**Kick-off: 100 A switch with fuses for control cabinets**

Our panel-building customers need a hand-operated main switch that also holds the fuses. It feeds motors on 400 V three-phase supplies with neutral. We want a four-pole switch disconnector with fuses: three fused phases and a switched neutral with a solid link. It is worked from the closed cabinet door. We plan 20,000 a year at a works cost below €70 without fuses.

**Electrical**
- 100 A continuous, at most 15 W lost per pole; rated 690 V, though the fuses limit a fused circuit to 600 V.
- 12 kV impulse, so 14 mm between live parts and earthed steel or the next pole, in air and over surfaces.
- 80 kA prospective fault current, limited by the fuses.
- IEC 60947-3, 10,000 operations.

**Use**
- A quarter turn clockwise switches ON, with at most 10 N m.
- Contact speed must not depend on the hand.
- In OFF both ends of every fuse are dead. Only then may fuse covers and door open; an electrician may open the door in ON with a tool.
- OFF takes up to three padlocks with 5 to 6 mm shackles.
- If contacts weld, the handle must neither reach OFF nor take a padlock, even at 18 N m.

**Fits**
- Fuses: Class J 100 A, 117.5 mm long, 28.6 mm across, bolts 92 mm apart.
- Cables: M8 lugs, 20 mm wide, supply above and load below.
- Steel mounting plate, M5 screws, drilled to suit.
- Door: 1.5 to 2 mm sheet, outer face 141 ± 2.5 mm off the plate. It has a 31 mm hole and two screw holes 48 mm apart, on a line through its centre that rises 30° to the right.

**Limits**
- On the plate: 215 mm wide, 250 mm high, 130 mm deep, not counting the link to the door.
- 3.2 kg with fuses and handle, so that one fitter can hold it up.
- IP65 at the door; the switch itself may be open.

---

**What the brief really asks**

Dead fuses at both ends mean that each pole must break above and below its fuse. The 12 kV impulse asks for 14 mm, so each end needs at least that much open gap. Contact speed independent of the hand means stored energy. Welded contacts must still be able to stop the handle, so the hand also needs a direct hold on the contacts near OFF.

**Folding the fuse over the contacts**

A contact set with its arc plates is 65 mm across. With one at each end of the fuse, a pole would be 117.5 + 2 × 65 = 247.5 mm high before it had any terminals, and the limit is 250. Fuses that move with the contacts would give the breaks cheaply, but the springs would have to throw three 150 g fuses at every operation.

So the fuse stands still in front, and one rotor behind it switches both ends. The upper contacts lie 7 mm left of the pole's middle, the lower ones 7 mm right. A fuse of 28.6 mm, about 1 mm of air each side and 1.6 mm cover walls lead to a pole pitch of 35 mm.

**Breaking the current**

Each rotor carries two pairs of copper bars that grip fixed knives. In OFF the nearest copper is 21.5 − 13 = 8.5 mm away. Two such breaks in series give 17 mm at each end of the fuse. Three steel plates at each break split the arc, and vents in the end walls let the gas out.

Paired bars suit the fault current: both carry it the same way, so they attract each other and squeeze the knife. A stainless clip presses each pair together, with an estimated 19 N per face.

The fixed copper is 3 mm thick and silvered. Its narrowest neck, in the terminal, is 8.2 × 3 = 25 mm², or 4 A/mm² over a few millimetres. The tongues are 20 × 3 mm and lead heat into the cables.

**Where the snap mechanism goes**

Behind the poles, the 18 mm springs alone would bring the depth to 131.5 mm, over the limit. Beside the poles the mechanism fits a steel box 37 mm wide. The handle's axis points at the door and the rotors' axis runs across the poles, so a pair of mitre gears joins them, with 12 teeth of module 2.5.

**Storing the throw**

Two opposed springs push on a crank of 8.5 mm radius. A single spring of twice the force would load the crank's bearing with 1 kN at dead centre; two opposite ones cancel.

- Rate: 81,500 × 3⁴ / (8 × 15³ × 6) = 41 N/mm.
- Force: 221 N at rest (35.1 mm long) and 509 N at dead centre (28 mm).
- Energy per throw: 2 × 365 N × 7.07 mm = 5.2 J.
- Peak torque at the handle: 2 × 390 N × 6.85 mm = 5.3 N m.

The hub pushes the crank to dead centre at 75° of handle travel. The crank has 60° of free play on the hub, so it then flies on alone. Its sleeve strikes the pinion 25° later and turns the rotors 50°. In closing, a handle let go before dead centre springs back, and the contacts have not moved.

On the way to OFF the hub's own ears pick up the pinion 27° short of OFF, which is 12° before dead centre. They break stuck contacts loose. If the contacts are welded, the handle stops there.

**Locks that follow the handle**

A slider runs through all four poles. As the hub leaves OFF, a spring moves it 5 mm into a hook on each cover. This is finished after about 19° of handle travel, long before the contacts move at 75°.

On the door, a cross pin through the square shaft stands in front of a catch in ON and passes through its slot in OFF. A tool can push the catch aside through a sealed pin. Lifting the padlock flap drives a plunger into a pocket of the handle's base. The pocket lines up only in OFF. The same plunger holds the door catch, so a padlocked door stays shut.

**Insulation and the door seal**

Bare tongues stand 15 mm apart, with a 2 mm barrier between them that reaches 25 mm past their ends. Collars lengthen the path from tongues to steel, and the shells' rear seam is lapped.

At the door, 2 mm foam is squeezed to 1.3 mm, or 35%. O-rings seal the turning socket and both push pins, squeezed 22% and 19%.

**Materials and tools that the cost allows**

The cost aim rules out machined mechanism parts and favours repeated pieces. One terminal serves both ends of a pole because its knife is bevelled on both edges, and so does one fuse support. One rotor half is used eight times.

- **Shells, rotors and handle:** injection-moulded PA6-GF30, in V0 grade near live parts. Walls of about 2 mm also hold the mass down. They need 0.5° draft, and 3° where mould halves shut on each other.
- **Covers, windows and barriers:** moulded PC V0.
- **Copper:** progressive dies, with bend radii of one thickness. Knife bevels and silver follow.
- **Box, feet, end plate and arc plates:** stamped DC01 steel, 1 to 2.5 mm, plated.
- **Hub, crank, gears, socket and catch:** zinc die castings with draft. The hub's square is broached afterwards.
- **Main springs:** coiled and shot-peened, as they work up to about 940 MPa.
- **Shaft:** hardened 42CrMo4 bar.

Fuses, screws, nuts, conical washers, M5 tie rods, clinch nuts, O-rings, the cross pin and the flap's pivot pin are bought.

**Building it up**

1. Clip the bars in pairs, close them into rotor halves and weld these.
2. Lay rotor, copper, nuts and arc plates into one shell and close it with the other.
3. Screw the feet to the box. Fit crank and compressed spring struts in it, then the seat pins, cheek, gears, sleeve, hub and slider. Snap on the front, whose coned sockets find the pins.
4. Stack poles and partitions over the slider. Add end cap and end plate, and draw all together with two tie rods.
5. Bolt in link and fuses, hang the covers and push in the barriers.
6. Clamp the shaft in the hub and fit the door handle.

**Check against the brief**

- Size on the plate: met, 193 × 223 × 116 mm of the 215 × 250 × 130 mm allowed.
- Mass: about 2.6 kg by estimate; to be weighed.
- Fuses, M8 lugs, M5 screws and door holes: met, with 2 × 46 = 92 mm between fuse bolts and 30.6 × 123.8 mm of room in the covers, 9 mm holes in 20 mm tongues, 5.5 mm forks, and at the door a 30 mm spigot and 2 × 24 = 48 mm between screws.
- Door distance: met, 137.7 to 143.7 mm for the 138.5 to 143.5 mm asked.
- Quarter turn clockwise: met, 90° between stops.
- Torque: 5.3 N m from the springs; friction comes on top, so the 10 N m is to be tested.
- Contact speed independent of the hand: missed in one case. The free play lets the crank fly on alone, but a handle held fast at dead centre cuts the rotors' throw from 50° to 35°, in either direction, and the rest then follows the hand. The sleeve's jaws must meet the pinion at least 15° sooner, plus the give of the buffer named below, so that the crank stops 75 − 15 = 60° past dead centre, within its free play. The grip then has 15° of idle travel and needs a detent, or the slider's spring may push it out of OFF; whether the remaining throw of about 4.0 J drives all four poles home is to be tested.
- Both fuse ends dead in OFF: met, 2 × 8.5 = 17 mm at each end, where 14 mm is needed.
- Covers and door locked in ON, with tool release: met. The slider's teeth overlap the hooks by 45.2 − 42.6 = 2.6 mm and the cross pin the catch by 7 − 4.5 = 2.5 mm; the tool lifts the catch 3.3 mm.
- Padlocks: three holes of 6.5 mm; whether three bodies hang side by side is to be tested.
- Welded contacts at 18 N m: by estimate the grip stays 10° short of OFF, though it may not spring fully back; to be tested. If the hub's ears met the pinion at 22° instead of 27°, it would stay only 5° short, and from about there on the pocket's cone catches the plunger. Sound contacts still don't part before the throw: the ears turn the rotors back 12°, from 5° past the knives' middles to 7° short of them, and the bars leave the knives' flats only at about 12°.
- 14 mm insulation paths: met, by estimate, from the first pole's lower fuse support to the box. A right wall of full height would leave 13.7 mm, so the wall is 1.5 mm lower from there to its lower end: 13.7 + 1.5 = 15.2 mm. It still backs the whole end of the slider's spring. From the upper support, beside the full-height wall, the path is only about 7.8 + 6.3 = 14.1 mm, which the strap's play can use up, so the wall must be lowered there too. The other paths are to be measured.
- 690 V rating, 12 kV, 80 kA, 15 W per pole and IP65: to be tested, as is switching 400 V motors to IEC 60947-3.
- 10,000 operations: to be tested, and the main risk. The throw has no buffer; the rotors' 32 stop lugs take it at an estimated 80 MPa. In opening, the hub's ears have already turned the pinion 12°, so the sleeve strikes it 25 + 12 = 37° past dead centre, with 1.9 J. This strike, estimated at 28 N m, takes gear teeth, the cheek's square and the first rotor's dogs past their limits. A broken tooth or dog could leave live contacts behind a handle in OFF, so sleeve and pinion need an elastic buffer between them, and all three parts a reserve over the torque that remains, teeth and dogs also over the 18 N m that the hub's ears pass on from the hand without the buffer; this may widen the box.
- Cost: not costed; a costing at 20,000 a year must show less than €70 without fuses before release. Repeated pieces, castings and stamped copper serve it.

**Not yet a switch to trust in OFF**

The model below still lacks the new sleeve jaws, grip detent, buffer, the reserve in teeth, square and dogs, and the lower wall beside the upper fuse support. All five hold up its release.

design.py (build123d, millimetres) builds the pieces and their assembly, and ends with product, the parts list, where each made piece names the folder of its shop programs. Its other words: bodies: what moves as one, the first standing still; joins: how the copies of a body hold; joints: a tree, each at 0 in the pose drawn; after: joints that move first; holds_by: the pair that keeps a setting, or hand, or load; lifts_off: kept on by its weight, or free to be pulled out; stops: copies that meet at the end of a range; loops: pins that close a linkage; couples: gears, screws, belts and cables; followers: pushed along until they touch; springs: their two ends; order: each copy with the way it comes from, and how far; show: about six seconds of the product at work; stands: false if it is held, hung or bolted down; mounted: what a wall, door or bench holds; pushed: stays until it is moved on; limbs: a latch, tab or flap that bends as part of its piece; yearly: how many are made in a year; spec: the ratings, loads, sizes and flows of such a product; turn: leaves its place by turning; tools: tool points with their payload. Part 1 of 2:

FILE: design.py
"""Four-pole switch fuse, 100 A Class J, with a snap mechanism and a padlockable door handle. Drawn in OFF."""
from contextlib import contextmanager
from math import acos, asin, atan, atan2, cos, degrees, hypot, radians, sin, tan

from build123d import *


# Pole pieces are drawn about the rotor axis: X to the front, Y up, Z to the left.
# Covers, mechanism and handle are drawn from the front: X to the right, Y up, Z off the mounting plate.
POLES, PITCH = 4, 35
AXIS = 37  # rotor axis off the mounting plate
DRAFT, SHUT_OFF = 0.5, 3  # degrees on walls, and on edges where a mould's halves shut on each other

# Pole housing
FOOT_T = 2.5
BACK, FACE, END, WALL = FOOT_T - AXIS, 35, 53, 2.2
SIDE = PITCH / 2
FLOOR = SIDE - WALL
EAR_X, EAR_Y = 26, 61.9
NOSE_X, NOSE_W, NOSE_H = 30, 5, 1.2  # catch for the cover
TIE_X, TIE_Y, TIE_HOLE, TIE_LAND, TIE_LEDGE = 6, 44, 5.4, 9, 3
VENTS = (14, 18, 22)
COLLAR_W, COLLAR_Y, COLLAR_Z = 4.5, 59, 16.3  # collars guide the tongues and keep them 14 from earthed steel

# Current path
CU, CU_R, STRAP = 3, 3, 20
TONGUE_X, TONGUE_END, LUG_Y, LUG_HOLE = -10, 86.5, 76, 9  # for an M8 lug
PLANE = 7  # the upper contacts lie this far left, the lower ones as far right
WEB = PLANE - CU / 2 - CU_R
NECK = WEB - CU / 2
KNIFE = ((21.5, 3.6), (34, 6.5))  # radius and half width
KNIFE_LIP, KNIFE_BEVEL = 0.8, 20
TERMINAL_BEND, SUPPORT_BEND, LEG_Y = (37.5, 47.5), (19.5, 32.5), 34
FUSE_X, FUSE_D, FUSE_BODY, FUSE_L, BLADE_W, BLADE_T, BOLT_Y = 53, 28.6, 66.7, 117.5, 19, 3.2, 46  # UL 248-8 Class J, 100 A
PAD, PAD_END, BOLT_HOLE = FUSE_X - BLADE_T / 2, 56, 6.6
NUT_AF, NUT_H, WASHER_T = 10, 5.2, 1.5
NUT_TOP = PAD - CU
BAR_W, BAR_T, BAR_R, CHORD = 8, 2.5, 27.5, 9
PEG_D, PEG_Y, PEG_H, REST_R, REST_H = 2.5, 8.1, 1.5, 18.5, 1.3
CLIP_T, CLIP_R, CLIP_W, CLIP_LEG = 0.6, 2.4, 16, 7.5
OPEN, THROW = 45, 50  # the bars stand so far off the knives in OFF; the rotors throw them a little past the knives' middles
CHUTES = [45 + OPEN / 2 + 90 * k for k in range(4)]
PLATES, PLATE_T, PLATE_IN, PLATE_OUT, CHUTE_W, COMB_H = (-3, 0, 3), 1, 22, 32.5, 10.6, 7.5
DRUM, DISC_Z, JOURNAL, DOG_IN, DOG_OUT, DOG_H = 18, 11.9, 13.2, 6.5, 10, 3.3
BEARING_R, DISC_R, STOP_R, DOG_RIB = JOURNAL + 2.4, 19.5, 21.2, 20  # the ribs in degrees

# Covers, barriers and partitions
COVER_W, COVER_H, COVER_D, COVER_WALL, COVER_FRONT = 34.4, 127.6, 43, 1.6, 1.8
PANEL_Y, PANEL_H, GROOVE_Y, PROBE_Y, PROBE_D = 28, 1, 36.5, 47.5, 5.5
PANE_W, PANE_H, PANE_T, PANE_CATCH, PANE_ARM_W = 24, 34, 1.5, 36.5, 8
PANE_Z = COVER_D + PANEL_H - PANE_T
TAB_W, TAB_L, TAB_ROOT, TAB_LIFT, LUG_L = 14, 15, 8, 6, 8
COVER_SWING, COVER_OPEN = 20, 63.5  # a cover can be lifted off from the first angle on, and meets the barriers at the second
HOOK_L, HOOK_T, HOOK_Y = 17, 4.4, (42.6, 50.2)
HINGE_Y = COVER_H / 2 - COVER_WALL
BARRIER_X, BARRIER_END, BARRIER_T, BARRIER_FOOT = (-27, 31), 111.5, 2, (-23, 13.4, 38)
PARTITION_T, FIN_X, FIN_Y, DOVETAIL = 0.7, (44, 53, 69), 71, ((23, 30), (FACE, 24))
CENTRE = BARRIER_END

# Mechanism. The hub pushes the crank to dead centre; the springs throw it on alone, and it strikes the pinion, which turns the rotors.
TRAVEL, DEAD_CENTRE = 90, 75  # of the handle
HAND_PLAY, RUN_UP = 2 * DEAD_CENTRE - TRAVEL, 2 * DEAD_CENTRE - THROW  # free play of the crank on the hub, and on the pinion
KICK = 27  # this far short of OFF the hub itself takes the pinion along, so that welded contacts stop the handle
SHAFT_X, SHAFT, SHAFT_L, SHAFT_POINT = -19, 6, 120, 2
CASE_W, CASE_Y, CASE_D, CASE_T, CASE_R, FRONT_T = 37, 51, 68, 1.5, 1, 2.5
LEFT, RIGHT, INSIDE, RIM = -CASE_W - SHAFT_X, -SHAFT_X, FOOT_T + CASE_T, CASE_D - FRONT_T
SNAP_X, SNAP_W, SNAP_ROOT, SNAP_Z = 7.5, 6, 7, 55.5
SIDE_SNAP_Y, SIDE_SNAP_W = 14, 10  # catches beside the hub
SIDE_TENON_W, END_TENON_X, END_TENON_W, RIB_Z = 12, -9, 6, 62.8  # the front's tenons lie in notches of the walls
FOOT_X, FOOT_W, FOOT_END, FORK_Y, FORK_W, FOOT_SCREWS, THREAD_H = -11.5, 12, 63.5, 59, 5.5, (33, 44), 1.3  # forks for M5 screws
MODULE, TEETH, TOE, HEEL, GEAR_BACK, GEAR_R, BACKLASH = 2.5, 12, 9.6, 15.9, 17.3, 15.3, 0.2  # mitre gears
HUB_R, HUB_END, BOSS_TOP, SET_SCREW_Z, WHEEL_JOURNAL, TRUNNION_R = 8, 80, 72, 76, 12.5, 5
JAW_AT, JAW_W, JAW_H, JAW_R = -37, 50, 3, (9, 12.8, 16)  # jaws of hub, sleeve and pinion: place in OFF and width in degrees, height, radii
JAW_Z = AXIS + GEAR_BACK
HUB_Z, HUB_FLANGE = JAW_Z + 2 * JAW_H + 0.3, JAW_Z + 2 * JAW_H + 2.1
SLEEVE_AT, EAR_AT, EAR_W = JAW_AT - JAW_W / 2, JAW_AT - (THROW - KICK), 30
SLEEVE_R, SLEEVE_Z, PILOT_R, PILOT_Z, CARRIER_Z = 7.6, 21.8, 6.2, 55.6, 30
CRANK_R, CRANK_W, CRANK_TOP, CRANK_JOURNAL, PIN_D, PIN_TOP = 8.5, 9, 9.2, 4, 5, 19
CHEEK_Z, CHEEK_TOP, CHEEK_SLOT, STUB, STUB_TOP = 15, 20.5, 0.2, 8.7, 29.5
SEAT_Y, SEAT_FACE, SEAT_L, SPRING_Z, SPRING_D, SPRING_WIRE = 45.5, 4, 18, 13.5, 18, 3
GUIDE_T, GUIDE_W, SHOULDER, BEAD_D, BEAD_T = 2.5, 6, 5, 7.4, 1.5
CRANK_PIN = (-CRANK_R * sin(radians(DEAD_CENTRE)), CRANK_R * cos(radians(DEAD_CENTRE)))
LEAN = degrees(atan2(CRANK_PIN[0], SEAT_Y - CRANK_PIN[1]))
REACH = hypot(CRANK_PIN[0], SEAT_Y - CRANK_PIN[1])
SPRING_L = REACH - SEAT_FACE - SHOULDER
SEAT_PIN_L, SEAT_PIN_POINT, BEAD_Z = 64, 0.9, SPRING_Z + SEAT_L / 2 + 0.2 - FOOT_T
SLIDER_Z, SLIDER_T, SLIDER_Y, SLIDER_RIB, SLIDER_TRAVEL = 59.5, 3, (38.8, 42.2, 45.2), 2, 5  # cover interlock
SLIDER_SPRING_AT, SPRING_PEG = (2, -35, SLIDER_Z + SLIDER_T / 2), (4, 0.8)
CAP_T, END_PLATE_T, END_PLATE_R, RIGHT_FORK_X, RIGHT_FORK_Y = 2, 2, 2, 11.5, 25
TIE_L, TIE_WASHER_T, TIE_OUT = 155, 1.2, 6.4

# Handle
DOOR, DOOR_T, GASKET_T, STANDOFF = 142, 2, 2, 1.3  # the door squeezes the gasket down to the standoffs
BASE_R, BASE_H, BASE_HUB, BACK_R, BACK_T, SPIGOT_R = 32, 12, 19.5, 29.4, 2, 15
GATE_SINK = 0.5  # room for a gate's vestige
DECK_R, DECK_H, STOP_W, STOP_H, OVERRUN = 22, 15.5, 8, 3.5, 2  # the grip's stops let it take up its play on the shaft
DOOR_SCREW_R, DOOR_SCREW_A = 24, 30
GRIP_R, GRIP_RIM, GRIP_L, GRIP_W, GRIP_UNDER, GRIP_TOP, GRIP_WALL = 28, 12.3, 65, 36.6, 27, 46, 2.5
FLAP_W, FLAP_NOSE, FLAP_END, FLAP_TOP, FLAP_LIFT, PIVOT_X, PIVOT_Z = 16, -22.5, 39, 46.8, 36, -11.5, 37
RIBS = (-3.5, 3.5, 10.5)
SHACKLES = ((5.3, 39.7), (12.9, 35.3), (20, 31.2))  # a padlock in any one holds the flap 30 degrees up
CHANNEL_Z, NOSE_FLOOR, WEB_FLOOR, WEB_SLOT, WELL_Z = 33, 28.8, 25.8, (7.7, 26.1), 22
PLUNGER_X, PLUNGER_D, PLUNGER_HEAD, PLUNGER_HEAD_T, PLUNGER_TOP, PLUNGER_Z = -16.5, 6, 8.4, 1.5, 34, DECK_H + 0.4
SOCKET_Z, SOCKET_R, SOCKET_FLANGE, SOCKET_SEAT, SOCKET_SQUARE, SOCKET_BORE, SOCKET_TOP = 6.4, 9, 11, 8.5, 11, 20.5, 30.5
CROSS_Z, CROSS_D, CROSS_L, SHAFT_TIP, THROAT_R = 13.5, 2.5, 14, 17.5, 4.5  # the door may stand 3 nearer or further
CATCH_Z, CATCH_T, CATCH_X, CATCH_Y, CATCH_LIFT, CATCH_SPRING, CATCH_SPRING_Z = 2.1, 4, 12.5, (-17, 11), 3.3, 14, 4.3
PUSH_D, PUSH_L, PUSH_HEAD, PUSH_HEAD_T, PUSH_SEAL, RAMP = 6.4, 7.6, 7.2, 1.3, 5.7, 45  # the two sealed pins that push the catch
PUSH_STROKE = CATCH_LIFT / tan(radians(RAMP))
PUSH_FACE = PUSH_HEAD / 2 - tan(radians(RAMP))
RELEASE_Y, RELEASE_Z = CATCH_Y[0] - 3.2 - CATCH_LIFT, 6.3

CUT, KEEP = Mode.SUBTRACT, Mode.INTERSECT
ON_FACE = (Align.CENTER, Align.CENTER, Align.MIN)
at = Plane.XY.offset


@contextmanager
def drafted(start, end, angle=DRAFT, mode=Mode.ADD):
    """A sketch at height start, extruded up or down to end with draft, so that it narrows on the way."""
    with BuildSketch(at(start)) as sketch:
        yield
    way = Plane((0, 0, start), z_dir=(0, 0, end - start))
    prisms = [Solid.extrude(face, (0, 0, end - start)) for face in sketch.sketch.faces()]
    add([prism.draft([f for f in prism.faces() if abs(f.normal_at().Z) < 0.5], way, angle) for prism in prisms], mode=mode)


def polar(r, angle, across=0):
    c, s = cos(radians(angle)), sin(radians(angle))
    return r * c - across * s, r * s + across * c


def span(x0, x1, y0, y1, mode=Mode.ADD):
    with Locations(((x0 + x1) / 2, (y0 + y1) / 2)):
        Rectangle(abs(x1 - x0), abs(y1 - y0), mode=mode)


def disc(x, y, r, mode=Mode.ADD):
    with Locations((x, y)):
        Circle(r, mode=mode)


def block(x0, x1, y0, y1, z0, z1, mode=Mode.ADD):
    with Locations(((x0 + x1) / 2, (y0 + y1) / 2, (z0 + z1) / 2)):
        Box(abs(x1 - x0), abs(y1 - y0), abs(z1 - z0), mode=mode)


def outline(*corners, mode=Mode.ADD):
    """A polygon of corners (x, y), or (x, y, radius) where they are round."""
    turn = sum(a[0] * b[1] - b[0] * a[1] for a, b in zip(corners, corners[1:] + corners[:1]))
    with BuildSketch() as shape:
        Polygon(*[c[:2] for c in corners[::1 if turn > 0 else -1]], align=None)
        for x, y, r in (c for c in corners if len(c) == 3):
            fillet(shape.vertices().sort_by_distance((x, y, 0))[0], r)
    add(shape.sketch, mode=mode)


def mirrored(*corners):
    """The corners of a right half, followed by those of the left."""
    return [*corners, *[(-c[0], *c[1:]) for c in reversed(corners)]]


def elbow(x, y, r, t, sx, sy):
    """The section of a right-angle bend about (x, y), in the quadrant (sx, sy)."""
    with BuildSketch() as shape:
        Circle(r + t)
        Circle(r, mode=CUT)
        span(0, sx * 20, 0, sy * 20, KEEP)
    with Locations((x, y)):
        add(shape.sketch)


def dogs(start, sweep, inner=DOG_IN, outer=DOG_OUT):
    """Two opposite jaws of a coupling."""
    with BuildSketch() as shape:
        with PolarLocations(0, 2, start):
            outline((0, 0), (30, 0), polar(30, sweep))
        Circle(outer, mode=KEEP)
        Circle(inner, mode=CUT)
    add(shape.sketch)


def snap_arms(x, y, root, catch, width, t, barb, taper=DRAFT):
    """Two arms that hang from height root at y and -y; their barbs catch at height catch."""
    corners = [(y - t, root), (y, root), (y + 0.08, catch), (y + barb, catch), (y + barb, catch - 0.4), (y - 0.3, catch - 2.2), (y - t + 0.3, catch - 2.2)]
    with BuildPart() as arms:
        with BuildSketch(Plane.YZ.offset(x)):
            for s in (1, -1):
                outline(*[(s * a, b) for a, b in corners])
        extrude(amount=width, both=True)
        with drafted(root, catch - 3, taper, KEEP):
            span(x - width / 2, x + width / 2, -2 * y, 2 * y)
    return arms.part


def knife(angle):
    return [polar(r, angle, w) + (1,) for r, w in reversed(KNIFE)] + [polar(r, angle, -w) + (1,) for r, w in KNIFE]


def knife_edges(angle):
    """The stretches of a knife's two edges that bars meet: one at the upper end of a pole, the other at the lower."""
    edges = []
    for s in (1, -1):
        inner, outer = [Vector(*polar(r, angle, s * w), PLANE) for r, w in KNIFE]
        edges.append((inner + (outer - inner) * 0.7, inner - (outer - inner) * 0.2)[::s])
    return edges


def lead_in(start, end):
    slope = tan(radians(KNIFE_BEVEL))
    with BuildPart() as wedges:
        with BuildSketch(Plane(start, x_dir=Vector(0, 0, 1).cross(end - start), z_dir=end - start).offset(-0.5)):  # the wheel runs out a little
            for s in (1, -1):
                outline((0, s * KNIFE_LIP / 2), (4, s * (KNIFE_LIP / 2 + 4 * slope)), (-1, s * CU), (-1, s * KNIFE_LIP / 2))
        extrude(amount=(end - start).length + 1)
    return wedges.part


# ---------------------------------------------------------------- poles
def rotor_disc(angle=0, gap=0, mode=Mode.ADD):
    """A rotor's disc with its four stop lugs, or with gap the room round it."""
    flank = [polar(r, -OPEN / 2, CHUTE_W / 2 + 0.05) for r in (DRUM, PLATE_OUT)]
    with BuildSketch() as shape:
        with PolarLocations(0, 4, angle):
            outline(*flank, *[(x, -y) for x, y in reversed(flank)])
        Circle(STOP_R + gap, mode=KEEP)
        Circle(DISC_R + gap)
    add(shape.sketch, mode=mode)


def shell_body():
    with BuildPart() as body:
        with drafted(0, SIDE):
            half = [(BACK, END, 2), (EAR_X, END, WALL / 2), (EAR_X, EAR_Y, 1), (FACE, EAR_Y)]
            outline(*half, *[(c[0], -c[1], *c[2:]) for c in reversed(half)])
        with drafted(0, 8.2):  # towers under the fuse supports
            for s in (1, -1):
                span(FACE - 1, NUT_TOP, s * (BOLT_Y - 6.8), s * (BOLT_Y + 7.4))
        fillet(body.edges(Select.LAST).filter_by_position(Axis.X, FACE - 1, FACE).filter_by_position(Axis.Z, 1, SIDE), WALL / 2)
        with drafted(0, COLLAR_Z):
            for s in (1, -1):
                span(TONGUE_X - COLLAR_W, TONGUE_X + CU + COLLAR_W, s * (END - 1), s * COLLAR_Y)
    return body.part


def shell_room():
    with BuildPart() as room:
        with drafted(0, FLOOR):
            span(BACK + WALL, FACE - WALL, WALL - END, END - WALL)
            for s in (1, -1):
                span(EAR_X + WALL, FACE - WALL, s * END, s * (EAR_Y - WALL))
        with drafted(0, COLLAR_Z - WALL):
            for s in (1, -1):
                span(TONGUE_X - COLLAR_W + WALL, TONGUE_X + CU + COLLAR_W - WALL, s * END, s * (COLLAR_Y - WALL))
        with drafted(0, 6):  # the towers are hollow under the nuts
            for s in (1, -1):
                span(FACE, NUT_TOP - NUT_H - 2.2, s * (BOLT_Y - NUT_AF / 2 - 0.15), s * (BOLT_Y + NUT_AF / 2 + 0.15))
        fillet(room.edges().filter_by_position(Axis.Z, 1, SIDE), WALL / 2)
    return room.part


def shell_notches():
    """Ways out through the rim. They narrow toward their floors, where they hold the copper by its edges"""
    with BuildPart() as notches:
        for s in (1, -1):
            with drafted(STRAP / 2 + 0.15, 0, -SHUT_OFF):  # tongue
                span(TONGUE_X - 0.06, TONGUE_X + CU + 0.06, s * (COLLAR_Y - WALL - 1.3), s * COLLAR_Y)
            with drafted(8, 0, -SHUT_OFF):  # arc gas
                for x in VENTS:
                    span(x - 0.75, x + 0.75, s * (END - WALL - 0.2), s * END)
            with drafted(6, 0, -SHUT_OFF):  # captive nut
                span(NUT_TOP - NUT_H - 0.1, NUT_TOP, s * (BOLT_Y - NUT_AF / 2), s * (BOLT_Y + NUT_AF / 2))
            with drafted(NECK + 0.7 if s > 0 else STRAP / 2 + 0.15, 0, -SHUT_OFF):  # neck of the fuse support
                span(FACE - WALL - 0.2, FACE, s * (LEG_Y - 0.06), s * (LEG_Y + CU + 0.06))
    return notches.part


def make_shell(hand):
    """Half a pole housing: hand is 1 for the left one, -1 for the right. Its inside is"""
    with BuildPart() as shell:
        add(shell_body())
        add(shell_room(), mode=CUT)
        with drafted(FLOOR, 0):  # terminal seats, tie bosses, and walls behind the fuse supports
            for s in (1, -1):
                span(TONGUE_X - 2.2, TONGUE_X + CU + 2.2, s * (TERMINAL_BEND[0] - 2.2), s * (END - 1))
                span(TONGUE_X, TONGUE_X + CU, s * TERMINAL_BEND[0], s * END, CUT)
                disc(TIE_X, s * TIE_Y, 5.3)
                span(TIE_X - 0.9, TIE_X + 0.9, s * TIE_Y, s * (END - 1))
                span(SUPPORT_BEND[0] - 5, FACE - 1, s * (LEG_Y + CU), s * (SLIDER_Y[0] - 0.2))
        with drafted(FLOOR, STRAP / 2 + 0.1):  # ribs under one terminal's edge and the other's knife keep both from rocking
            span(TONGUE_X - 1, TONGUE_X + CU + 1, -TERMINAL_BEND[0] - 1.6, -TERMINAL_BEND[0] - 4)
        with drafted(FLOOR, PLANE + CU / 2 + 0.1):
            span(-25, -23.2, 26, TERMINAL_BEND[0] + 3)
        with BuildSketch(at(FLOOR)):  # combs for the arc plates; a flank of each stops the rotor in OFF, a notch in ON
            with PolarLocations(0, 4, hand * CHUTES[0]):
                span(10, PLATE_OUT + 1.8, -CHUTE_W / 2, CHUTE_W / 2)
                for y in PLATES:
                    span(PLATE_IN - 0.15, PLATE_OUT + 0.15, y - PLATE_T / 2 - 0.1, y + PLATE_T / 2 + 0.1, CUT)
            rotor_disc(hand * (OPEN - THROW - 0.15), 0.3, CUT)
        extrude(amount=-2.6)
        for start, end, angle, less in ((FLOOR, FLOOR - COMB_H, DRAFT, 0), (FLOOR - COMB_H, FLOOR - COMB_H - 1.5, 22, 0.13)):
            with drafted(start, end, angle):  # pointed posts keep the plates upright, and find them as the pole is closed
                with PolarLocations(BAR_R + 2.9, 4, hand * CHUTES[0]), GridLocations(0, PLATES[2], 1, 4):
                    Rectangle(2.3 - less, PLATES[2] - PLATE_T - 0.2 - less)
        with BuildSketch(at(FLOOR)):  # rotor bearing
            Circle(BEARING_R)
        extrude(amount=DISC_Z + 2.2 - FLOOR)
        with drafted(DISC_Z + 2.2, SIDE, mode=CUT):
            Circle(JOURNAL + 0.15)
        block(TONGUE_X - 3, TONGUE_X + 1, TERMINAL_BEND[0] - 0.15, TERMINAL_BEND[1] + 0.15, 0, PLANE + CU / 2 + 0.15, CUT)
        add(shell_notches(), mode=CUT)
        for s in (1, -1):
            with drafted(0, STRAP / 2 + 0.15, mode=CUT):  # the tongue's way into the collar, and room for the fuse screw
                span(TONGUE_X - 0.15, TONGUE_X + CU + 0.15, s * (END - WALL - 0.2), s * (END + 1))
            with drafted(0, BOLT_HOLE / 2, mode=CUT):
                span(FACE + 2, NUT_TOP, s * (BOLT_Y - BOLT_HOLE / 2), s * (BOLT_Y + BOLT_HOLE / 2))
            with BuildSketch():  # catch for the cover's tab
                outline((NOSE_X, s * (EAR_Y - 1)), (NOSE_X, s * (EAR_Y + NOSE_H)), (NOSE_X + 0.6, s * (EAR_Y + NOSE_H)), (NOSE_X + 3, s * (EAR_Y - 0.1)))
            extrude(amount=NOSE_W / 2)
        gap, lap = (0, Mode.ADD) if hand > 0 else (0.1, CUT)  # spigots and a lip, sunk in the right half, make the seam a labyrinth
        with drafted(0, -hand * (4 + 2 * gap), mode=lap):
            for s in (1, -1):
                disc(TIE_X, s * TIE_Y, 3.9 + gap)
        with drafted(0, -hand * (6 + gap), mode=lap):
            span(BACK + WALL - 1 - gap, BACK + WALL + 5 * gap, -48 - gap, 48 + gap)
        with BuildSketch(at(SIDE)):  # half a groove for each barrier
            for s in (1, -1):
                span(BARRIER_FOOT[0] - 0.1, BARRIER_FOOT[1] + 1, s * (BARRIER_FOOT[2] - 0.2), s * (END + 1))
                disc(TIE_X, s * TIE_Y, TIE_LAND / 2, CUT)
                span(TIE_X, TIE_X + TIE_LAND / 2, s * TIE_Y, s * (TIE_Y - TIE_LEDGE), CUT)
        extrude(amount=-BARRIER_T / 2 - 0.05, mode=CUT)
        with BuildSketch(at(SIDE)):  # half a dovetail for the partition
            (x0, y0), (x1, y1) = DOVETAIL
            outline((x0 - 0.1, -y0 - 0.15), (x1, -y1 - 0.1), (x1, y1 + 0.1), (x0 - 0.1, y0 + 0.15))
        extrude(amount=-PARTITION_T / 2 - 0.05, mode=CUT)
        if hand > 0:  # way for the cover's hook
            block(FACE - HOOK_L - 0.5, FACE + 1, 0.5 - HOOK_Y[0], -0.5 - HOOK_Y[1], SIDE, SIDE - HOOK_T - 0.4, CUT)
        with BuildSketch(at(SIDE)):  # way for the interlock slider, with a ledge that its rib rides on
            x, (top, spine, low) = SLIDER_Z - AXIS, SLIDER_Y
            span(x - SLIDER_RIB - 0.2, x + SLIDER_T + 0.2, -hand * (top - 0.2), -hand * (spine + 0.2))
            span(x - 0.4, x + SLIDER_T + 0.2, -hand * spine, -hand * (low + 0.7))
        extrude(amount=-WALL, mode=CUT)
        with drafted(-4, SIDE, 0.7, CUT):
            for s in (1, -1):
                disc(TIE_X, s * TIE_Y, TIE_HOLE / 2 + 0.2)
    return shell.part


def make_left_shell():
    return make_shell(1)


def make_right_shell():
    return make_shell(-1)


def make_rotor_half():
    """Drawn with its bars on the knives. Its cup holds one pair of bars, and its disc is the lid of the other half's cup"""
    with BuildPart() as rotor:
        with BuildSketch(at(-DISC_Z)):
            rotor_disc()
        extrude(amount=DISC_Z + 0.3 - FLOOR)
        with drafted(-FLOOR, -DISC_Z - 2, mode=CUT):  # its rim laps the shell's bearing, as a labyrinth
            Circle(BEARING_R + 0.3)
        with drafted(-DISC_Z, DISC_Z - 0.05, 0.8):
            Circle(DRUM - 0.2)
            span(-30, 30, -0.09, 30, KEEP)
        with drafted(DISC_Z, -DISC_Z, 0.8, CUT):
            Circle(DRUM - 2.2)
            span(-30, 30, CHORD - BAR_W / 2 - 1.2, 30, KEEP)
            span(-CLIP_W / 2 - 0.35, CLIP_W / 2 + 0.35, CHORD - BAR_W / 2 - CLIP_R - CLIP_T - 0.35, CHORD)  # seat for the clip
        with drafted(DISC_Z, PLANE - BAR_T - PEG_H - 0.3, mode=CUT):
            with PolarLocations(DRUM - 1, 2, 45, 180):
                Rectangle(6, BAR_W + 0.45)
        with drafted(-DISC_Z - 2, 0.4 - SIDE):
            Circle(JOURNAL)
        with drafted(-SIDE, -DISC_Z - 2, mode=CUT):
            Circle(JOURNAL - 1.9)
        with drafted(-DISC_Z - 2, 0.4 - SIDE):  # ribs tie the dogs' flanks to the journal
            for start in (0, 90 - DOG_RIB):
                dogs(start, DOG_RIB, DOG_IN, JOURNAL - 1)
        with drafted(-DISC_Z - 2, -DOG_H - SIDE):
            dogs(0, 90)  # their draft is their play
    return rotor.part


def bar_pegs():
    return [((0, PEG_Y), PEG_H), (polar(REST_R, 45), REST_H), (polar(REST_R, 135), REST_H)]


def make_contact_bar():
    """Two rock on their middle pegs like a clothes peg. Off the knives they close 0.7 further, onto the outer pegs"""
    knee = BAR_W / 2 * tan(radians(22.5))
    with BuildPart() as bar:
        with BuildSketch():
            outline(*mirrored((CHORD + knee, CHORD - BAR_W / 2, 3), polar(BAR_R, 45, -BAR_W / 2) + (2.5,),
                              polar(BAR_R, 45, BAR_W / 2) + (2.5,), (CHORD - knee, CHORD + BAR_W / 2, 1.5)))
        extrude(amount=BAR_T)
        for place, high in bar_pegs():
            with Locations(place):
                Cylinder(PEG_D / 2, BAR_T + high, align=ON_FACE)
                Cylinder(PEG_D / 2, high, align=ON_FACE, mode=CUT)
    return bar.part


def make_contact_clip():
    """Its tips squeeze a pair of bars between middle peg and knives; free, its legs stand 6.5 degrees further in"""
    x = BAR_T + PEG_H
    with BuildPart() as clip:
        with BuildSketch():
            span(CLIP_R - x, x - CLIP_R, CLIP_R, CLIP_R + CLIP_T)
            for s in (1, -1):
                elbow(s * (x - CLIP_R), 0, CLIP_R, CLIP_T, s, 1)
                span(s * x, s * (x + CLIP_T), 0, -CLIP_LEG)
        extrude(amount=CLIP_W / 2, both=True)
    return clip.part


def make_terminal(ground=True):
    low, high = TERMINAL_BEND
    root = TONGUE_X - CU_R
    with BuildPart() as terminal:
        with BuildSketch(Plane.ZY.offset(-TONGUE_X)):
            outline((-STRAP / 2, low, 1.5), (WEB, low), (WEB, high), (NECK, high, 1.4), (NECK, high + CU, 1.4), (STRAP / 2, high + CU, 1.5),
                    (STRAP / 2, TONGUE_END, 1), (-STRAP / 2, TONGUE_END, 1))
            disc(0, LUG_Y, LUG_HOLE / 2, CUT)
        extrude(amount=-CU)
        with BuildSketch(Plane.XZ.offset(-low)):
            elbow(root, WEB, CU_R, CU, 1, 1)
        extrude(amount=low - high)
        with BuildSketch(at(PLANE - CU / 2)):  # knife
            edge = knife(135)
            outline((root, low), (root, high), (root - 7, high, 4), (edge[0][0], low, 4), *edge, (edge[-1][0], low, 3))
        extrude(amount=CU)
        if ground:
            add([lead_in(*ends) for ends in knife_edges(135)], mode=CUT)
    return terminal.part


def make_fuse_support(ground=True):
    """A pad for the fuse's blade, a leg through the housing's face, and a knife"""
    rear, front = SUPPORT_BEND
    root, knee = LEG_Y - CU_R, NUT_TOP - CU_R
    with BuildPart() as support:
        with BuildSketch(Plane.XZ.offset(-LEG_Y)):
            outline((rear, -STRAP / 2, 1.5), (rear, WEB), (front, WEB), (front, NECK, 1.4), (front + CU, NECK, 1.4), (front + CU, STRAP / 2, 1.5),
                    (knee, STRAP / 2), (knee, -STRAP / 2))
        extrude(amount=-CU)
        with BuildSketch():
            elbow(knee, LEG_Y + CU + CU_R, CU_R, CU, 1, -1)
        extrude(amount=STRAP / 2, both=True)
        with BuildSketch(Plane.ZY.offset(-PAD)):
            outline(*mirrored((STRAP / 2, LEG_Y + CU + CU_R), (STRAP / 2, PAD_END, 2)))
            disc(0, BOLT_Y, BOLT_HOLE / 2, CUT)
        extrude(amount=CU)
        with BuildSketch(Plane.YZ.offset(rear)):
            elbow(root, WEB, CU_R, CU, 1, 1)
        extrude(amount=front - rear)
        with BuildSketch(at(PLANE - CU / 2)):
            edge = knife(45)
            outline((front, root), (rear, root), (rear, edge[0][1]), *edge[1:], (front, edge[-1][1] + 4, 3))
        extrude(amount=CU)
        if ground:
            add([lead_in(*ends) for ends in knife_edges(45)], mode=CUT)
    return support.part


def make_arc_plate():
    """The bars swing through its notch"""
    edge, notch = FLOOR - 0.15, (PLANE - 5.4, PLANE + 5.4, BAR_R + 1.5)
    with BuildPart() as plate:
        with BuildSketch():
            outline((-edge, PLATE_IN, 0.5), (notch[0], PLATE_IN, 1), (notch[0], notch[2], 1.5), (notch[1], notch[2], 1.5), (notch[1], PLATE_IN, 1),
                    (edge, PLATE_IN, 0.5), (edge, PLATE_OUT, 0.5), (-edge, PLATE_OUT, 0.5))
        extrude(amount=PLATE_T / 2, both=True)
    return plate.part


def make_fuse():
    with BuildPart() as fuse:
        with BuildSketch():
            RectangleRounded(BLADE_W, FUSE_L, 2)
            with Locations((0, BOLT_Y), (0, -BOLT_Y)):
                SlotOverall(9.5, 7.1, rotation=90, mode=CUT)
        extrude(amount=BLADE_T)
        with Locations((0, 0, BLADE_T / 2)):
            Cylinder(FUSE_D / 2 - 0.6, FUSE_BODY, rotation=(90, 0, 0))
            with GridLocations(0, FUSE_BODY - 10, 1, 2):
                Cylinder(FUSE_D / 2, 10, rotation=(90, 0, 0))
    return fuse.part


def make_neutral_link():
    with BuildPart() as link:
        with BuildSketch():
            RectangleRounded(STRAP, 2 * PAD_END, 2)
            with GridLocations(0, 2 * BOLT_Y, 1, 2):
                Circle(BOLT_HOLE / 2, mode=CUT)
        extrude(amount=CU)
    return link.part


def cover_room():
    with BuildPart() as room:
        with drafted(-HOOK_L, COVER_D - COVER_FRONT):
            Rectangle(COVER_W - 2 * COVER_WALL, COVER_H - 2 * COVER_WALL)
        fillet(room.edges().filter_by_position(Axis.Z, 0, COVER_D), COVER_WALL / 2)
    return room.part


def make_fuse_cover():
    """Hangs on a stiff lug at its upper end and swings out at the lower one, which has the latch and the interlock hook."""
    top, ceiling = COVER_D + PANEL_H, COVER_D - COVER_FRONT
    with BuildPart() as cover:
        with drafted(-HOOK_L, top):
            RectangleRounded(COVER_W, COVER_H, 1.4)
        with BuildSketch(Plane.YZ):  # raised middle, grooves and rounded ends of the front
            outline(*mirrored((COVER_H / 2 + 1, -HOOK_L), (COVER_H / 2 + 1, COVER_D - 2.5), (COVER_H / 2 - 1.5, COVER_D, 2), (GROOVE_Y + 0.5, COVER_D), (GROOVE_Y + 0.3, COVER_D - 0.5),
                              (GROOVE_Y - 0.3, COVER_D - 0.5), (GROOVE_Y - 0.5, COVER_D), (PANEL_Y + 0.6, COVER_D), (PANEL_Y, top)))
        extrude(amount=PITCH, both=True, mode=KEEP)
        add(cover_room(), mode=CUT)
        with BuildSketch(Plane.XZ):  # catch windows and vents
            span(-NOSE_W / 2 - 0.15, NOSE_W / 2 + 0.15, NOSE_X - FACE - 0.1, NOSE_X - FACE + 3.2)
            with Locations((0, 28)), GridLocations(6, 0, 5, 1):
                SlotOverall(22, 2.6, rotation=90)
        extrude(amount=COVER_H, both=True, mode=CUT)
        with drafted(ceiling, -HOOK_L):  # rib that backs the interlock hook
            span(0.7 - COVER_W / 2, HOOK_T - COVER_W / 2, -HOOK_Y[0], -HOOK_Y[1])
        with BuildSketch():  # behind the rim only the lug, the tab and the interlock hook remain
            Rectangle(2 * PITCH, 2 * COVER_H)
            Rectangle(TAB_W, 2 * COVER_H, mode=CUT)
            span(0.2 - COVER_W / 2, -TAB_W / 2 - 2, -HOOK_Y[0], -HOOK_Y[1], CUT)
        extrude(amount=-HOOK_L, mode=CUT)
        block(-TAB_W, TAB_W, 0, COVER_H, -LUG_L, -HOOK_L, CUT)
        block(-TAB_W / 2, TAB_W / 2, 0, -COVER_H, -TAB_L, -HOOK_L, CUT)
        block(-TAB_W / 2, TAB_W / 2, 1 - COVER_H / 2, -2.5 - COVER_H / 2, -TAB_L, COVER_WALL - TAB_L)  # lip for a finger
        notch = SLIDER_Z - AXIS - FACE
        block(-PITCH, -TAB_W / 2, -SLIDER_Y[0], -SLIDER_Y[2] - 0.4, notch - 0.3, notch + SLIDER_T + 0.5, CUT)
        for s in (1, -1):  # slits that let the tab bend
            block(s * TAB_W / 2, s * (TAB_W / 2 + 1.5), 3 - COVER_H / 2, -COVER_H, 0, TAB_ROOT, CUT)
        with drafted(ceiling, PANE_CATCH):  # ribs that the window catches on
            with GridLocations(0, PANE_H + 1.5, 1, 2):
                Rectangle(12, 1.3)
        with BuildSketch(at(top)):
            RectangleRounded(PANE_W + 0.2, PANE_H + 0.2, 1.1)
        extrude(amount=-PANE_T, mode=CUT)
        with BuildSketch(at(top)):
            Rectangle(PANE_W - 2, PANE_H + 0.2)
            with GridLocations(0, 2 * PROBE_Y, 1, 2):  # guarded probe holes
                Circle(PROBE_D / 2)
                Rectangle(1.2, 2 * PROBE_D, mode=CUT)
        extrude(amount=ceiling - top, mode=CUT)
    return cover.part


def make_window():
    with BuildPart() as window:
        with BuildSketch():
            RectangleRounded(PANE_W, PANE_H, 1)
        extrude(amount=PANE_T)
        add(snap_arms(0, PANE_H / 2, 0, PANE_CATCH - 0.1 - PANE_Z, PANE_ARM_W, 1.2, 0.55, SHUT_OFF))
    return window.part


def make_phase_barrier():
    (rear, front), (heel, toe, low) = BARRIER_X, BARRIER_FOOT
    near, far, catch = TIE_X - TIE_LAND / 2 - 0.1, TIE_X + TIE_LAND / 2 + 0.2, TIE_Y - TIE_LEDGE - 0.1
    with BuildPart() as barrier:
        with BuildSketch():
            outline((rear, END), (front - 10, END), (front, END + 20, 6), (front, BARRIER_END, 3), (rear, BARRIER_END, 2))
            outline((heel, END), (heel, low, 1), (near, low, 1), (near, END, 1), (far, END, 1), (far, catch), (far - 0.8, catch),
                    (far - 0.8, catch - 0.5), (far + 0.5, low), (toe, low), (toe, END), (toe, END + 2), (heel, END + 2))  # foot, with a prong that snaps round the tie boss
        extrude(amount=BARRIER_T / 2, both=True)
    return barrier.part


def make_partition():
    rear, peak, front = FIN_X
    edge = COVER_H / 2 - 1.5
    half = [(*DOVETAIL[0], 0.5), DOVETAIL[1], (FACE, edge, 1), (rear, edge), (peak - 2, FIN_Y, 3), (peak + 4, FIN_Y, 3), (front, edge, 3)]
    with BuildPart() as partition:
        with BuildSketch():
            outline(*half, *[(c[0], -c[1], *c[2:]) for c in reversed(half)])
        extrude(amount=PARTITION_T / 2, both=True)
    return partition.part


def make_end_cap():
    """Closes the last pole's side and covers its rotor"""
    with BuildPart() as cap:
        with BuildSketch():
            with Locations((-1, 0)):
                RectangleRounded(62, 2 * CASE_Y, 4)
            with Locations((TIE_X, TIE_Y), (TIE_X, -TIE_Y)):
                Circle(TIE_HOLE / 2, mode=CUT)
        extrude(amount=CAP_T)
        with drafted(0, DOG_H + 0.5 + CAP_T, 2):
            Circle(JOURNAL)
        with drafted(0, DOG_H + 0.5, 2, mode=CUT):
            Circle(JOURNAL - CAP_T)
    return cap.part


def make_end_plate():
    """Takes the nuts of the tie rods; its flange has the two right forks, where a driver reaches them"""
    knee = END_PLATE_T + END_PLATE_R
    toe = RIGHT_FORK_X + 4
    with BuildPart() as plate:
        with BuildSketch():
            root, far, near = RIGHT_FORK_X - FORK_W / 2, RIGHT_FORK_Y + FORK_W / 2, RIGHT_FORK_Y - FORK_W / 2
            half = [(CAP_T + knee, CASE_Y), (toe, CASE_Y, 3), (toe, far, 1.2), (root, far, 2.7), (root, near, 2.7), (toe, near, 1.2)]
            outline(*half, *[(c[0], -c[1], *c[2:]) for c in reversed(half)])
        extrude(amount=END_PLATE_T)
        with BuildSketch(Plane.XZ):
            elbow(CAP_T + knee, knee, END_PLATE_R, END_PLATE_T, -1, -1)
        extrude(amount=CASE_Y, both=True)
        with BuildSketch(Plane.YZ.offset(CAP_T)):
            outline(*mirrored((CASE_Y, knee), (CASE_Y, AXIS + 19, 5)))
            disc(0, AXIS, JOURNAL + 0.3, CUT)
            for s in (1, -1):
                disc(s * TIE_Y, AXIS + TIE_X, TIE_HOLE / 2, CUT)
        extrude(amount=END_PLATE_T)
    return plate.part


# ---------------------------------------------------------------- mechanism
def make_foot():
    with BuildPart() as foot:
        with BuildSketch():
            outline(*mirrored((FOOT_W / 2, FOOT_SCREWS[0] - FOOT_W / 2, 2), (FOOT_W / 2, FOOT_END, 1.2), (FORK_W / 2, FOOT_END, 1.2), (FORK_W / 2, FORK_Y - FORK_W / 2, 2.7)))
        extrude(amount=FOOT_T)
        with Locations(*[Pos(0, y) * Rot(180, 0, 0) for y in FOOT_SCREWS]):
            CounterSinkHole(1.7, 3.4, FOOT_T, 90)
    return foot.part


def make_case():
    bend = CASE_T + CASE_R
    x0, x1, y, z = LEFT + bend, RIGHT - bend, CASE_Y - bend, FOOT_T + bend
    with BuildPart() as case:
        with BuildSketch(at(FOOT_T)):
            span(x0, x1, -y, y)
            Circle(CRANK_JOURNAL + 0.15, mode=CUT)
            with GridLocations(0, 2 * SEAT_Y, 1, 2):
                Circle(PIN_D / 2 + 0.05, mode=CUT)
        extrude(amount=CASE_T)
        with BuildSketch(Plane.XZ):
            elbow(x0, z, CASE_R, CASE_T, -1, -1)
            elbow(x1, z, CASE_R, CASE_T, 1, -1)
        extrude(amount=y, both=True)
        with BuildSketch(Plane.YZ.offset(x0)):
            for s in (1, -1):
                elbow(s * y, z, CASE_R, CASE_T, s, -1)
        extrude(amount=x1 - x0)
        with BuildSketch(Plane.YZ.offset(LEFT), Plane.YZ.offset(RIGHT - CASE_T)):  # sides
            outline(*mirrored((y, z), (y, z + 1.5), (CASE_Y, z + 4), (CASE_Y, RIM), (SIDE_TENON_W / 2 + 0.1, RIM), (SIDE_TENON_W / 2 + 0.1, RIB_Z - 0.2)))
            with Locations((SIDE_SNAP_Y, SNAP_Z - 1.5), (-SIDE_SNAP_Y, SNAP_Z - 1.5)):
                Rectangle(SIDE_SNAP_W + 0.6, 3, mode=CUT)
        extrude(amount=CASE_T)
        with BuildSketch(Plane.XZ.offset(-CASE_Y), Plane.XZ.offset(CASE_Y - CASE_T)):  # top and bottom
            outline((x1, z), (x1, z + 1.5), (x1 + 0.7, z + 4), (x1 + 0.7, CASE_D), (x0 - 0.7, CASE_D), (x0 - 0.7, z + 4), (x0, z + 1.5), (x0, z))
            span(SNAP_X - SNAP_W / 2 - 0.3, SNAP_X + SNAP_W / 2 + 0.3, SNAP_Z - 3, SNAP_Z, CUT)
            span(END_TENON_X - END_TENON_W / 2 - 0.1, END_TENON_X + END_TENON_W / 2 + 0.1, RIM - 0.1, CASE_D, CUT)
        extrude(amount=CASE_T)
        with BuildSketch(Plane.YZ.offset(RIGHT)):  # wheel bearing, clinch nut holes and slider slot
            disc(0, AXIS, WHEEL_JOURNAL + 0.15)
            for s in (1, -1):
                disc(s * TIE_Y, AXIS + TIE_X, 3.2)
            span(0.2 - SLIDER_Y[0], -0.2 - SLIDER_Y[1], SLIDER_Z - SLIDER_RIB - 0.2, CASE_D)
            span(-CASE_Y, 6.5 - LEG_Y, RIM - 1.5, CASE_D)  # lower rim, 14 clear of the first pole's lower fuse support
        extrude(amount=-CASE_T, mode=CUT)
        with BuildSketch(Plane.YZ.offset(LEFT - 0.5)):  # blind seat for poles on the left
            disc(0, AXIS, WHEEL_JOURNAL)
        extrude(amount=1)
        with BuildSketch(Plane.YZ.offset(LEFT + CASE_T)):
            disc(0, AXIS, WHEEL_JOURNAL)
        extrude(amount=-0.5, mode=CUT)
        with BuildSketch(Plane.YZ.offset(RIGHT - CASE_T)):  # peg for the slider's spring
            disc(*SLIDER_SPRING_AT[1:], SPRING_PEG[0] / 2)
        extrude(amount=-SPRING_PEG[1])
        with BuildSketch(Plane.YZ.offset(RIGHT)):
            disc(*SLIDER_SPRING_AT[1:], SPRING_PEG[0] / 2)
        extrude(amount=-SPRING_PEG[1], mode=CUT)
        with Locations(*[(FOOT_X, s * y, FOOT_T) for y in FOOT_SCREWS for s in (1, -1)]):  # M3 collars for the feet
            Cylinder(1.5 + CASE_T / 2, CASE_T + THREAD_H, align=ON_FACE)
            Cylinder(1.5, CASE_T + THREAD_H, align=ON_FACE, mode=CUT)
    return case.part


def make_case_front():
    """Its tenons pass the hub's loads to the walls; its catches only keep it on."""
    y, middle = CASE_Y - CASE_T - 0.15, (LEFT + RIGHT) / 2
    with BuildPart() as front:
        with BuildSketch(at(RIM)):
            span(LEFT, RIGHT, -y, y)
            span(END_TENON_X - END_TENON_W / 2, END_TENON_X + END_TENON_W / 2, -CASE_Y, CASE_Y)
        extrude(amount=FRONT_T)
        with BuildSketch(at(RIM)):  # ribs inside the walls and over the slider, side tenons, bosses for the seat pins, and the hub's stops
            for x, s in ((LEFT, 1), (RIGHT, -1)):
                span(x + s * (CASE_T + 0.1), x + s * (CASE_T + 1.6), -y, y)
                span(x, x + s * (CASE_T + 1), -SIDE_TENON_W / 2, SIDE_TENON_W / 2)
            with GridLocations(0, 2 * SIDE_SNAP_Y, 1, 2):
                Rectangle(2 * CASE_W, SIDE_SNAP_W + 3, mode=CUT)
            span(0, RIGHT, SLIDER_SPRING_AT[1] - 3.5, SLIDER_SPRING_AT[1] + 3.5, CUT)
            span(LEFT + CASE_T + 1, RIGHT - CASE_T - 1, -26, -27.5)
            for s in (1, -1):
                span(-5, 5, s * (SEAT_Y - 5), s * y)
            dogs(EAR_AT + 0.1, 180 - TRAVEL - EAR_W - 0.2, HUB_R + 0.2, JAW_R[2] - 1.5)
            with PolarLocations(JAW_R[2] - 4.6, 2, EAR_AT + (180 - TRAVEL - EAR_W) / 2):
                RectangleRounded(2.6, 6, 1, mode=CUT)
        extrude(amount=RIB_Z - RIM)
        with drafted(CASE_D, BOSS_TOP, 1):  # bearing, with ticks for OFF and ON
            Circle(HUB_R + 2.2)
        with BuildSketch(at(CASE_D)), PolarLocations(HUB_R + 4.5, 2, 180 - TRAVEL, TRAVEL, endpoint=True):
            Rectangle(5.5, 1.2)
        extrude(amount=0.6)
        with drafted(RIM, BOSS_TOP, mode=CUT):
            Circle(HUB_R + 0.15)
        with GridLocations(0, 2 * SEAT_Y, 1, 2), Locations((0, 0, RIB_Z)):  # coned mouths find the seat pins
            Cylinder(PIN_D / 2 + 0.05, FOOT_T + SEAT_PIN_L + 0.1 - RIB_Z, align=ON_FACE, mode=CUT)
            Cone(PIN_D / 2 + 0.95, PIN_D / 2 + 0.05, 1.1, align=ON_FACE, mode=CUT)
        add(snap_arms(SNAP_X, y, RIM, SNAP_Z - 0.1, SNAP_ROOT, 1.3, 0.85, SHUT_OFF))
        with Locations(Pos(middle, 0) * Rot(0, 0, 90)):  # these take the gears' thrust and a pull on the locked door
            add([snap_arms(s * SIDE_SNAP_Y, CASE_W / 2 - CASE_T - 0.15, RIM, SNAP_Z - 0.1, SIDE_SNAP_W, 1.3, 0.85) for s in (1, -1)])
    return front.part


def mitre_gear():
    """Spherical involute teeth on a thin flange, about the apex of their cone."""
    cone, base = radians(45), asin(sin(radians(45)) * cos(radians(25)))
    length = MODULE * TEETH / 2 / sin(cone)
    roll = lambda d: degrees(acos(cos(d) / cos(base)) / sin(base) - acos(tan(base) / tan(d)))
    half = 90 / TEETH - degrees(BACKLASH / (2 * MODULE * TEETH))
    tip, root = cone + atan(0.85 * MODULE / length), cone - atan(1.1 * MODULE / length)
    flank = [(tan(root), half + roll(cone) + 0.4), (1, half), (tan(tip), half + roll(cone) - roll(tip))]
    with BuildPart() as gear:
        for h in (TOE, HEEL):
            with BuildSketch(at(h)):
                with BuildLine():
                    for k in range(TEETH):
                        a = 360 * k / TEETH
                        up, down = [[polar(h * r, a + s * w) for r, w in flank] for s in (-1, 1)]
                        ThreePointArc(*up)
                        Line(up[2], down[2])
                        ThreePointArc(*down)
                        Line(down[0], polar(h * flank[0][0], a + 360 / TEETH - flank[0][1]))
                make_face()
        loft(ruled=True)
        with drafted(HEEL, 0, 2, mode=KEEP):
            Circle(GEAR_R - 0.2)
        with BuildSketch(at(HEEL)):
            Circle(GEAR_R)
        extrude(amount=GEAR_BACK - HEEL)
    return gear.part


def make_hub(cast=False):
    """Clamps the shaft. Its jaws push the sleeve; its ears meet the front's stops, the slider, and the pinion's jaws"""
    ring, arm, rim = JAW_R
    with BuildPart() as hub:
        with drafted(HUB_FLANGE, JAW_Z + 0.3):
            Circle(arm)
            dogs(EAR_AT - EAR_W, EAR_W, ring, rim)
        with drafted(JAW_Z, HUB_Z, mode=CUT):
            Circle(arm + 0.3)
        with drafted(HUB_Z, HUB_Z - JAW_H - 0.1):
            dogs(JAW_AT, 180 - HAND_PLAY - JAW_W, ring + 0.2, arm - 0.1)
        with drafted(HUB_FLANGE, RIM - 0.1):
            dogs(EAR_AT - EAR_W, EAR_W, HUB_R - 1, rim - 1.5)
        with drafted(HUB_FLANGE, HUB_END):
            Circle(HUB_R)
        with drafted(HUB_END, BOSS_TOP, mode=CUT):  # points to the front's ticks
            span(-HUB_R - 1, 1 - HUB_R, -0.75, 0.75)
        with drafted(HUB_Z, PILOT_Z):
            Circle(PILOT_R)
        with drafted(PILOT_Z, HUB_FLANGE, 1, CUT):
            Circle(4.6)
        with drafted(HUB_END, HUB_FLANGE, mode=CUT):
            Circle(SHAFT / 2)
        if cast:
            return hub.part
        block(-SHAFT / 2 - 0.05, SHAFT / 2 + 0.05, -SHAFT / 2 - 0.05, SHAFT / 2 + 0.05, PILOT_Z, HUB_END, CUT)
        with Locations(Pos(0, 0, SET_SCREW_Z) * Rot(-90, 0, 0)):  # M4
            Cylinder(2, HUB_R, align=ON_FACE, mode=CUT)
    return hub.part


def make_crank_sleeve():
    """Sits on the cheek's square and carries the pinion. Its jaws lie between those of hub and pinion"""
    ring, arm, _ = JAW_R
    with BuildPart() as sleeve:
        with drafted(JAW_Z + 0.1, HUB_Z - 0.1):
            Circle(ring)
            dogs(-JAW_W / 2, JAW_W, ring - 1, arm)
        with drafted(JAW_Z + 0.1, SLEEVE_Z):
            Circle(SLEEVE_R)
        with drafted(HUB_Z, PILOT_Z - 0.2, mode=CUT):
            Circle(PILOT_R + 0.08)
        with drafted(PILOT_Z, STUB_TOP + 2.5, 0.8, CUT):
            Circle(4.9)
        with drafted(SLEEVE_Z, STUB_TOP, mode=CUT):
            RectangleRounded(STUB + 0.05, STUB + 0.05, 1.2, rotation=DEAD_CENTRE - SLEEVE_AT)
    return sleeve.part


def make_pinion():
    """Turns freely on the sleeve until a jaw of sleeve or hub meets its own"""
    ring, _, rim = JAW_R
    with BuildPart() as pinion:
        add(mitre_gear(), rotation=(0, 0, 180 / TEETH))
        with drafted(HEEL, TOE):
            Circle(TOE - 0.3)
        with BuildSketch(at(HEEL)):
            Circle(rim)
        extrude(amount=GEAR_BACK - HEEL)
        with drafted(GEAR_BACK, GEAR_BACK + JAW_H):
            dogs(JAW_AT, 180 - RUN_UP - JAW_W - 0.3, ring + 0.2, rim)
        with drafted(GEAR_BACK, TOE, mode=CUT):
            Circle(SLEEVE_R + 0.08)
    return pinion.part

def make_wheel_carrier():
    """Rides on the sleeve; its trunnion is the wheel's inner bearing, and its shoulder keeps the wheel in the wall"""
    with BuildPart() as carrier:
        for end in (TOE - 0.1, CARRIER_Z - AXIS):
            with drafted(0, end):
                Circle(TOE - 0.1)
                span(0, TOE - 0.1, -TRUNNION_R - 1, TRUNNION_R + 1)
        with BuildSketch(Plane.YZ):
            Circle(TRUNNION_R)
        extrude(amount=RIGHT - DOG_H - 0.4)
        with BuildSketch(Plane.YZ.offset(TOE)):
            Circle(TRUNNION_R - 2.2)
        extrude(amount=RIGHT, mode=CUT)
        with drafted(TOE, CARRIER_Z - AXIS, mode=CUT):
            Circle(SLEEVE_R + 0.05)
    return carrier.part


def make_output_wheel():
    """Runs in the case's wall and on the carrier; its dogs fill the gaps of the first rotor's"""
    floor = RIGHT - DOG_H - 0.2
    with BuildPart() as wheel:
        add(mitre_gear())
        with drafted(GEAR_BACK, RIGHT - 0.1):
            Circle(WHEEL_JOURNAL)
        with drafted(RIGHT, floor, 2, mode=CUT):
            Circle(DOG_OUT + 0.4)
        with drafted(floor, DOG_H + RIGHT):
            dogs(OPEN, 90, DOG_IN, DOG_OUT + 0.8)
        with drafted(floor, TOE, mode=CUT):
            Circle(TRUNNION_R + 0.12)
    return wheel.part


def make_crank():
    """Drawn at dead centre. It runs in the case's back, and its pins carry the spring guides"""
    rear = INSIDE + 0.2
    with BuildPart() as crank:
        with drafted(rear, CRANK_TOP, 1):
            SlotCenterToCenter(2 * CRANK_R, CRANK_W, rotation=90)
        with drafted(rear, rear - 2.7):
            Circle(CRANK_JOURNAL)
        with drafted(CRANK_TOP, SPRING_Z - GUIDE_T / 2 - 0.2, 5):
            with GridLocations(0, 2 * CRANK_R, 1, 2):
                Circle(3.6)
        with drafted(CRANK_TOP, PIN_TOP):
            with GridLocations(0, 2 * CRANK_R, 1, 2):
                Circle(PIN_D / 2 + 0.04)
        with drafted(CRANK_TOP, 0, 2, mode=CUT):
            Circle(2.2)
    return crank.part


def make_crank_cheek():
    """Drawn at dead centre. It joins the tips of the crank pins to the sleeve, and leaves the middle free for the springs"""
    with BuildPart() as cheek:
        with drafted(CHEEK_Z, CHEEK_TOP, 1):
            SlotCenterToCenter(2 * CRANK_R, CRANK_W, rotation=90)
        with drafted(CHEEK_TOP, STUB_TOP):
            RectangleRounded(STUB, STUB, 1.2)
        with drafted(CHEEK_Z, PIN_TOP, mode=CUT):  # one hole is a slot, which takes up the scatter of the pins' distance
            disc(0, CRANK_R, PIN_D / 2 + 0.02)
            with Locations((0, -CRANK_R)):
                SlotCenterToCenter(CHEEK_SLOT, PIN_D + 0.04, rotation=90)
        with drafted(CHEEK_Z, STUB_TOP, 1.5, CUT):
            Circle(2.1)
    return cheek.part


def make_spring_guide():
    """Its eye rides on a crank pin, its tongue slides in the seat"""
    tip = SEAT_Y - CRANK_R - SEAT_FACE - 0.5
    bore = SPRING_D / 2 - SPRING_WIRE - 0.3
    with BuildPart() as guide:
        with BuildSketch():
            outline(*mirrored((5.2, -5.2, 5), (5.2, 0), (SPRING_D / 2 - 0.3, 2, 1), (SPRING_D / 2 - 0.3, SHOULDER, 0.5), (bore, SHOULDER), (bore, SHOULDER + 2, 1),
                              (GUIDE_W / 2, SHOULDER + 4, 1), (GUIDE_W / 2, tip, 1.3)))
            Circle(PIN_D / 2 + 0.15, mode=CUT)
        extrude(amount=GUIDE_T / 2, both=True)
    return guide.part


def make_spring_seat():
    """Rocks on the seat pin, which lies along Y"""
    with BuildPart() as seat:
        with BuildSketch(at(SEAT_FACE)):
            Circle(SPRING_D / 2)
            Rectangle(9.2, SEAT_L)
        extrude(amount=-2)
        with BuildSketch(at(SEAT_FACE - 2)):
            Rectangle(9.2, SEAT_L)
        extrude(amount=2 - SEAT_FACE)
        Cylinder(PIN_D / 2 + 0.05, SEAT_L, rotation=(90, 0, 0), mode=CUT)
        with drafted(SEAT_FACE, SEAT_FACE + 18):
            Circle(SPRING_D / 2 - SPRING_WIRE - 0.2)
        with drafted(SEAT_FACE + 18, SEAT_FACE - 0.5, mode=CUT):
            Rectangle(GUIDE_W + 0.5, GUIDE_T + 0.5)
    return seat.part


def make_seat_pin():
    """Stands between the case's back and its front, which finds its point; the bead keeps the seat in place"""
    with BuildPart() as pin:
        Cylinder(PIN_D / 2, SEAT_PIN_L, align=ON_FACE)
        for end, size in ((0, 0.3), (-1, SEAT_PIN_POINT)):
            chamfer(pin.edges().sort_by(Axis.Z)[end], size)
        with Locations((0, 0, BEAD_Z)):
            Cylinder(BEAD_D / 2, BEAD_T, align=ON_FACE)
    return pin.part
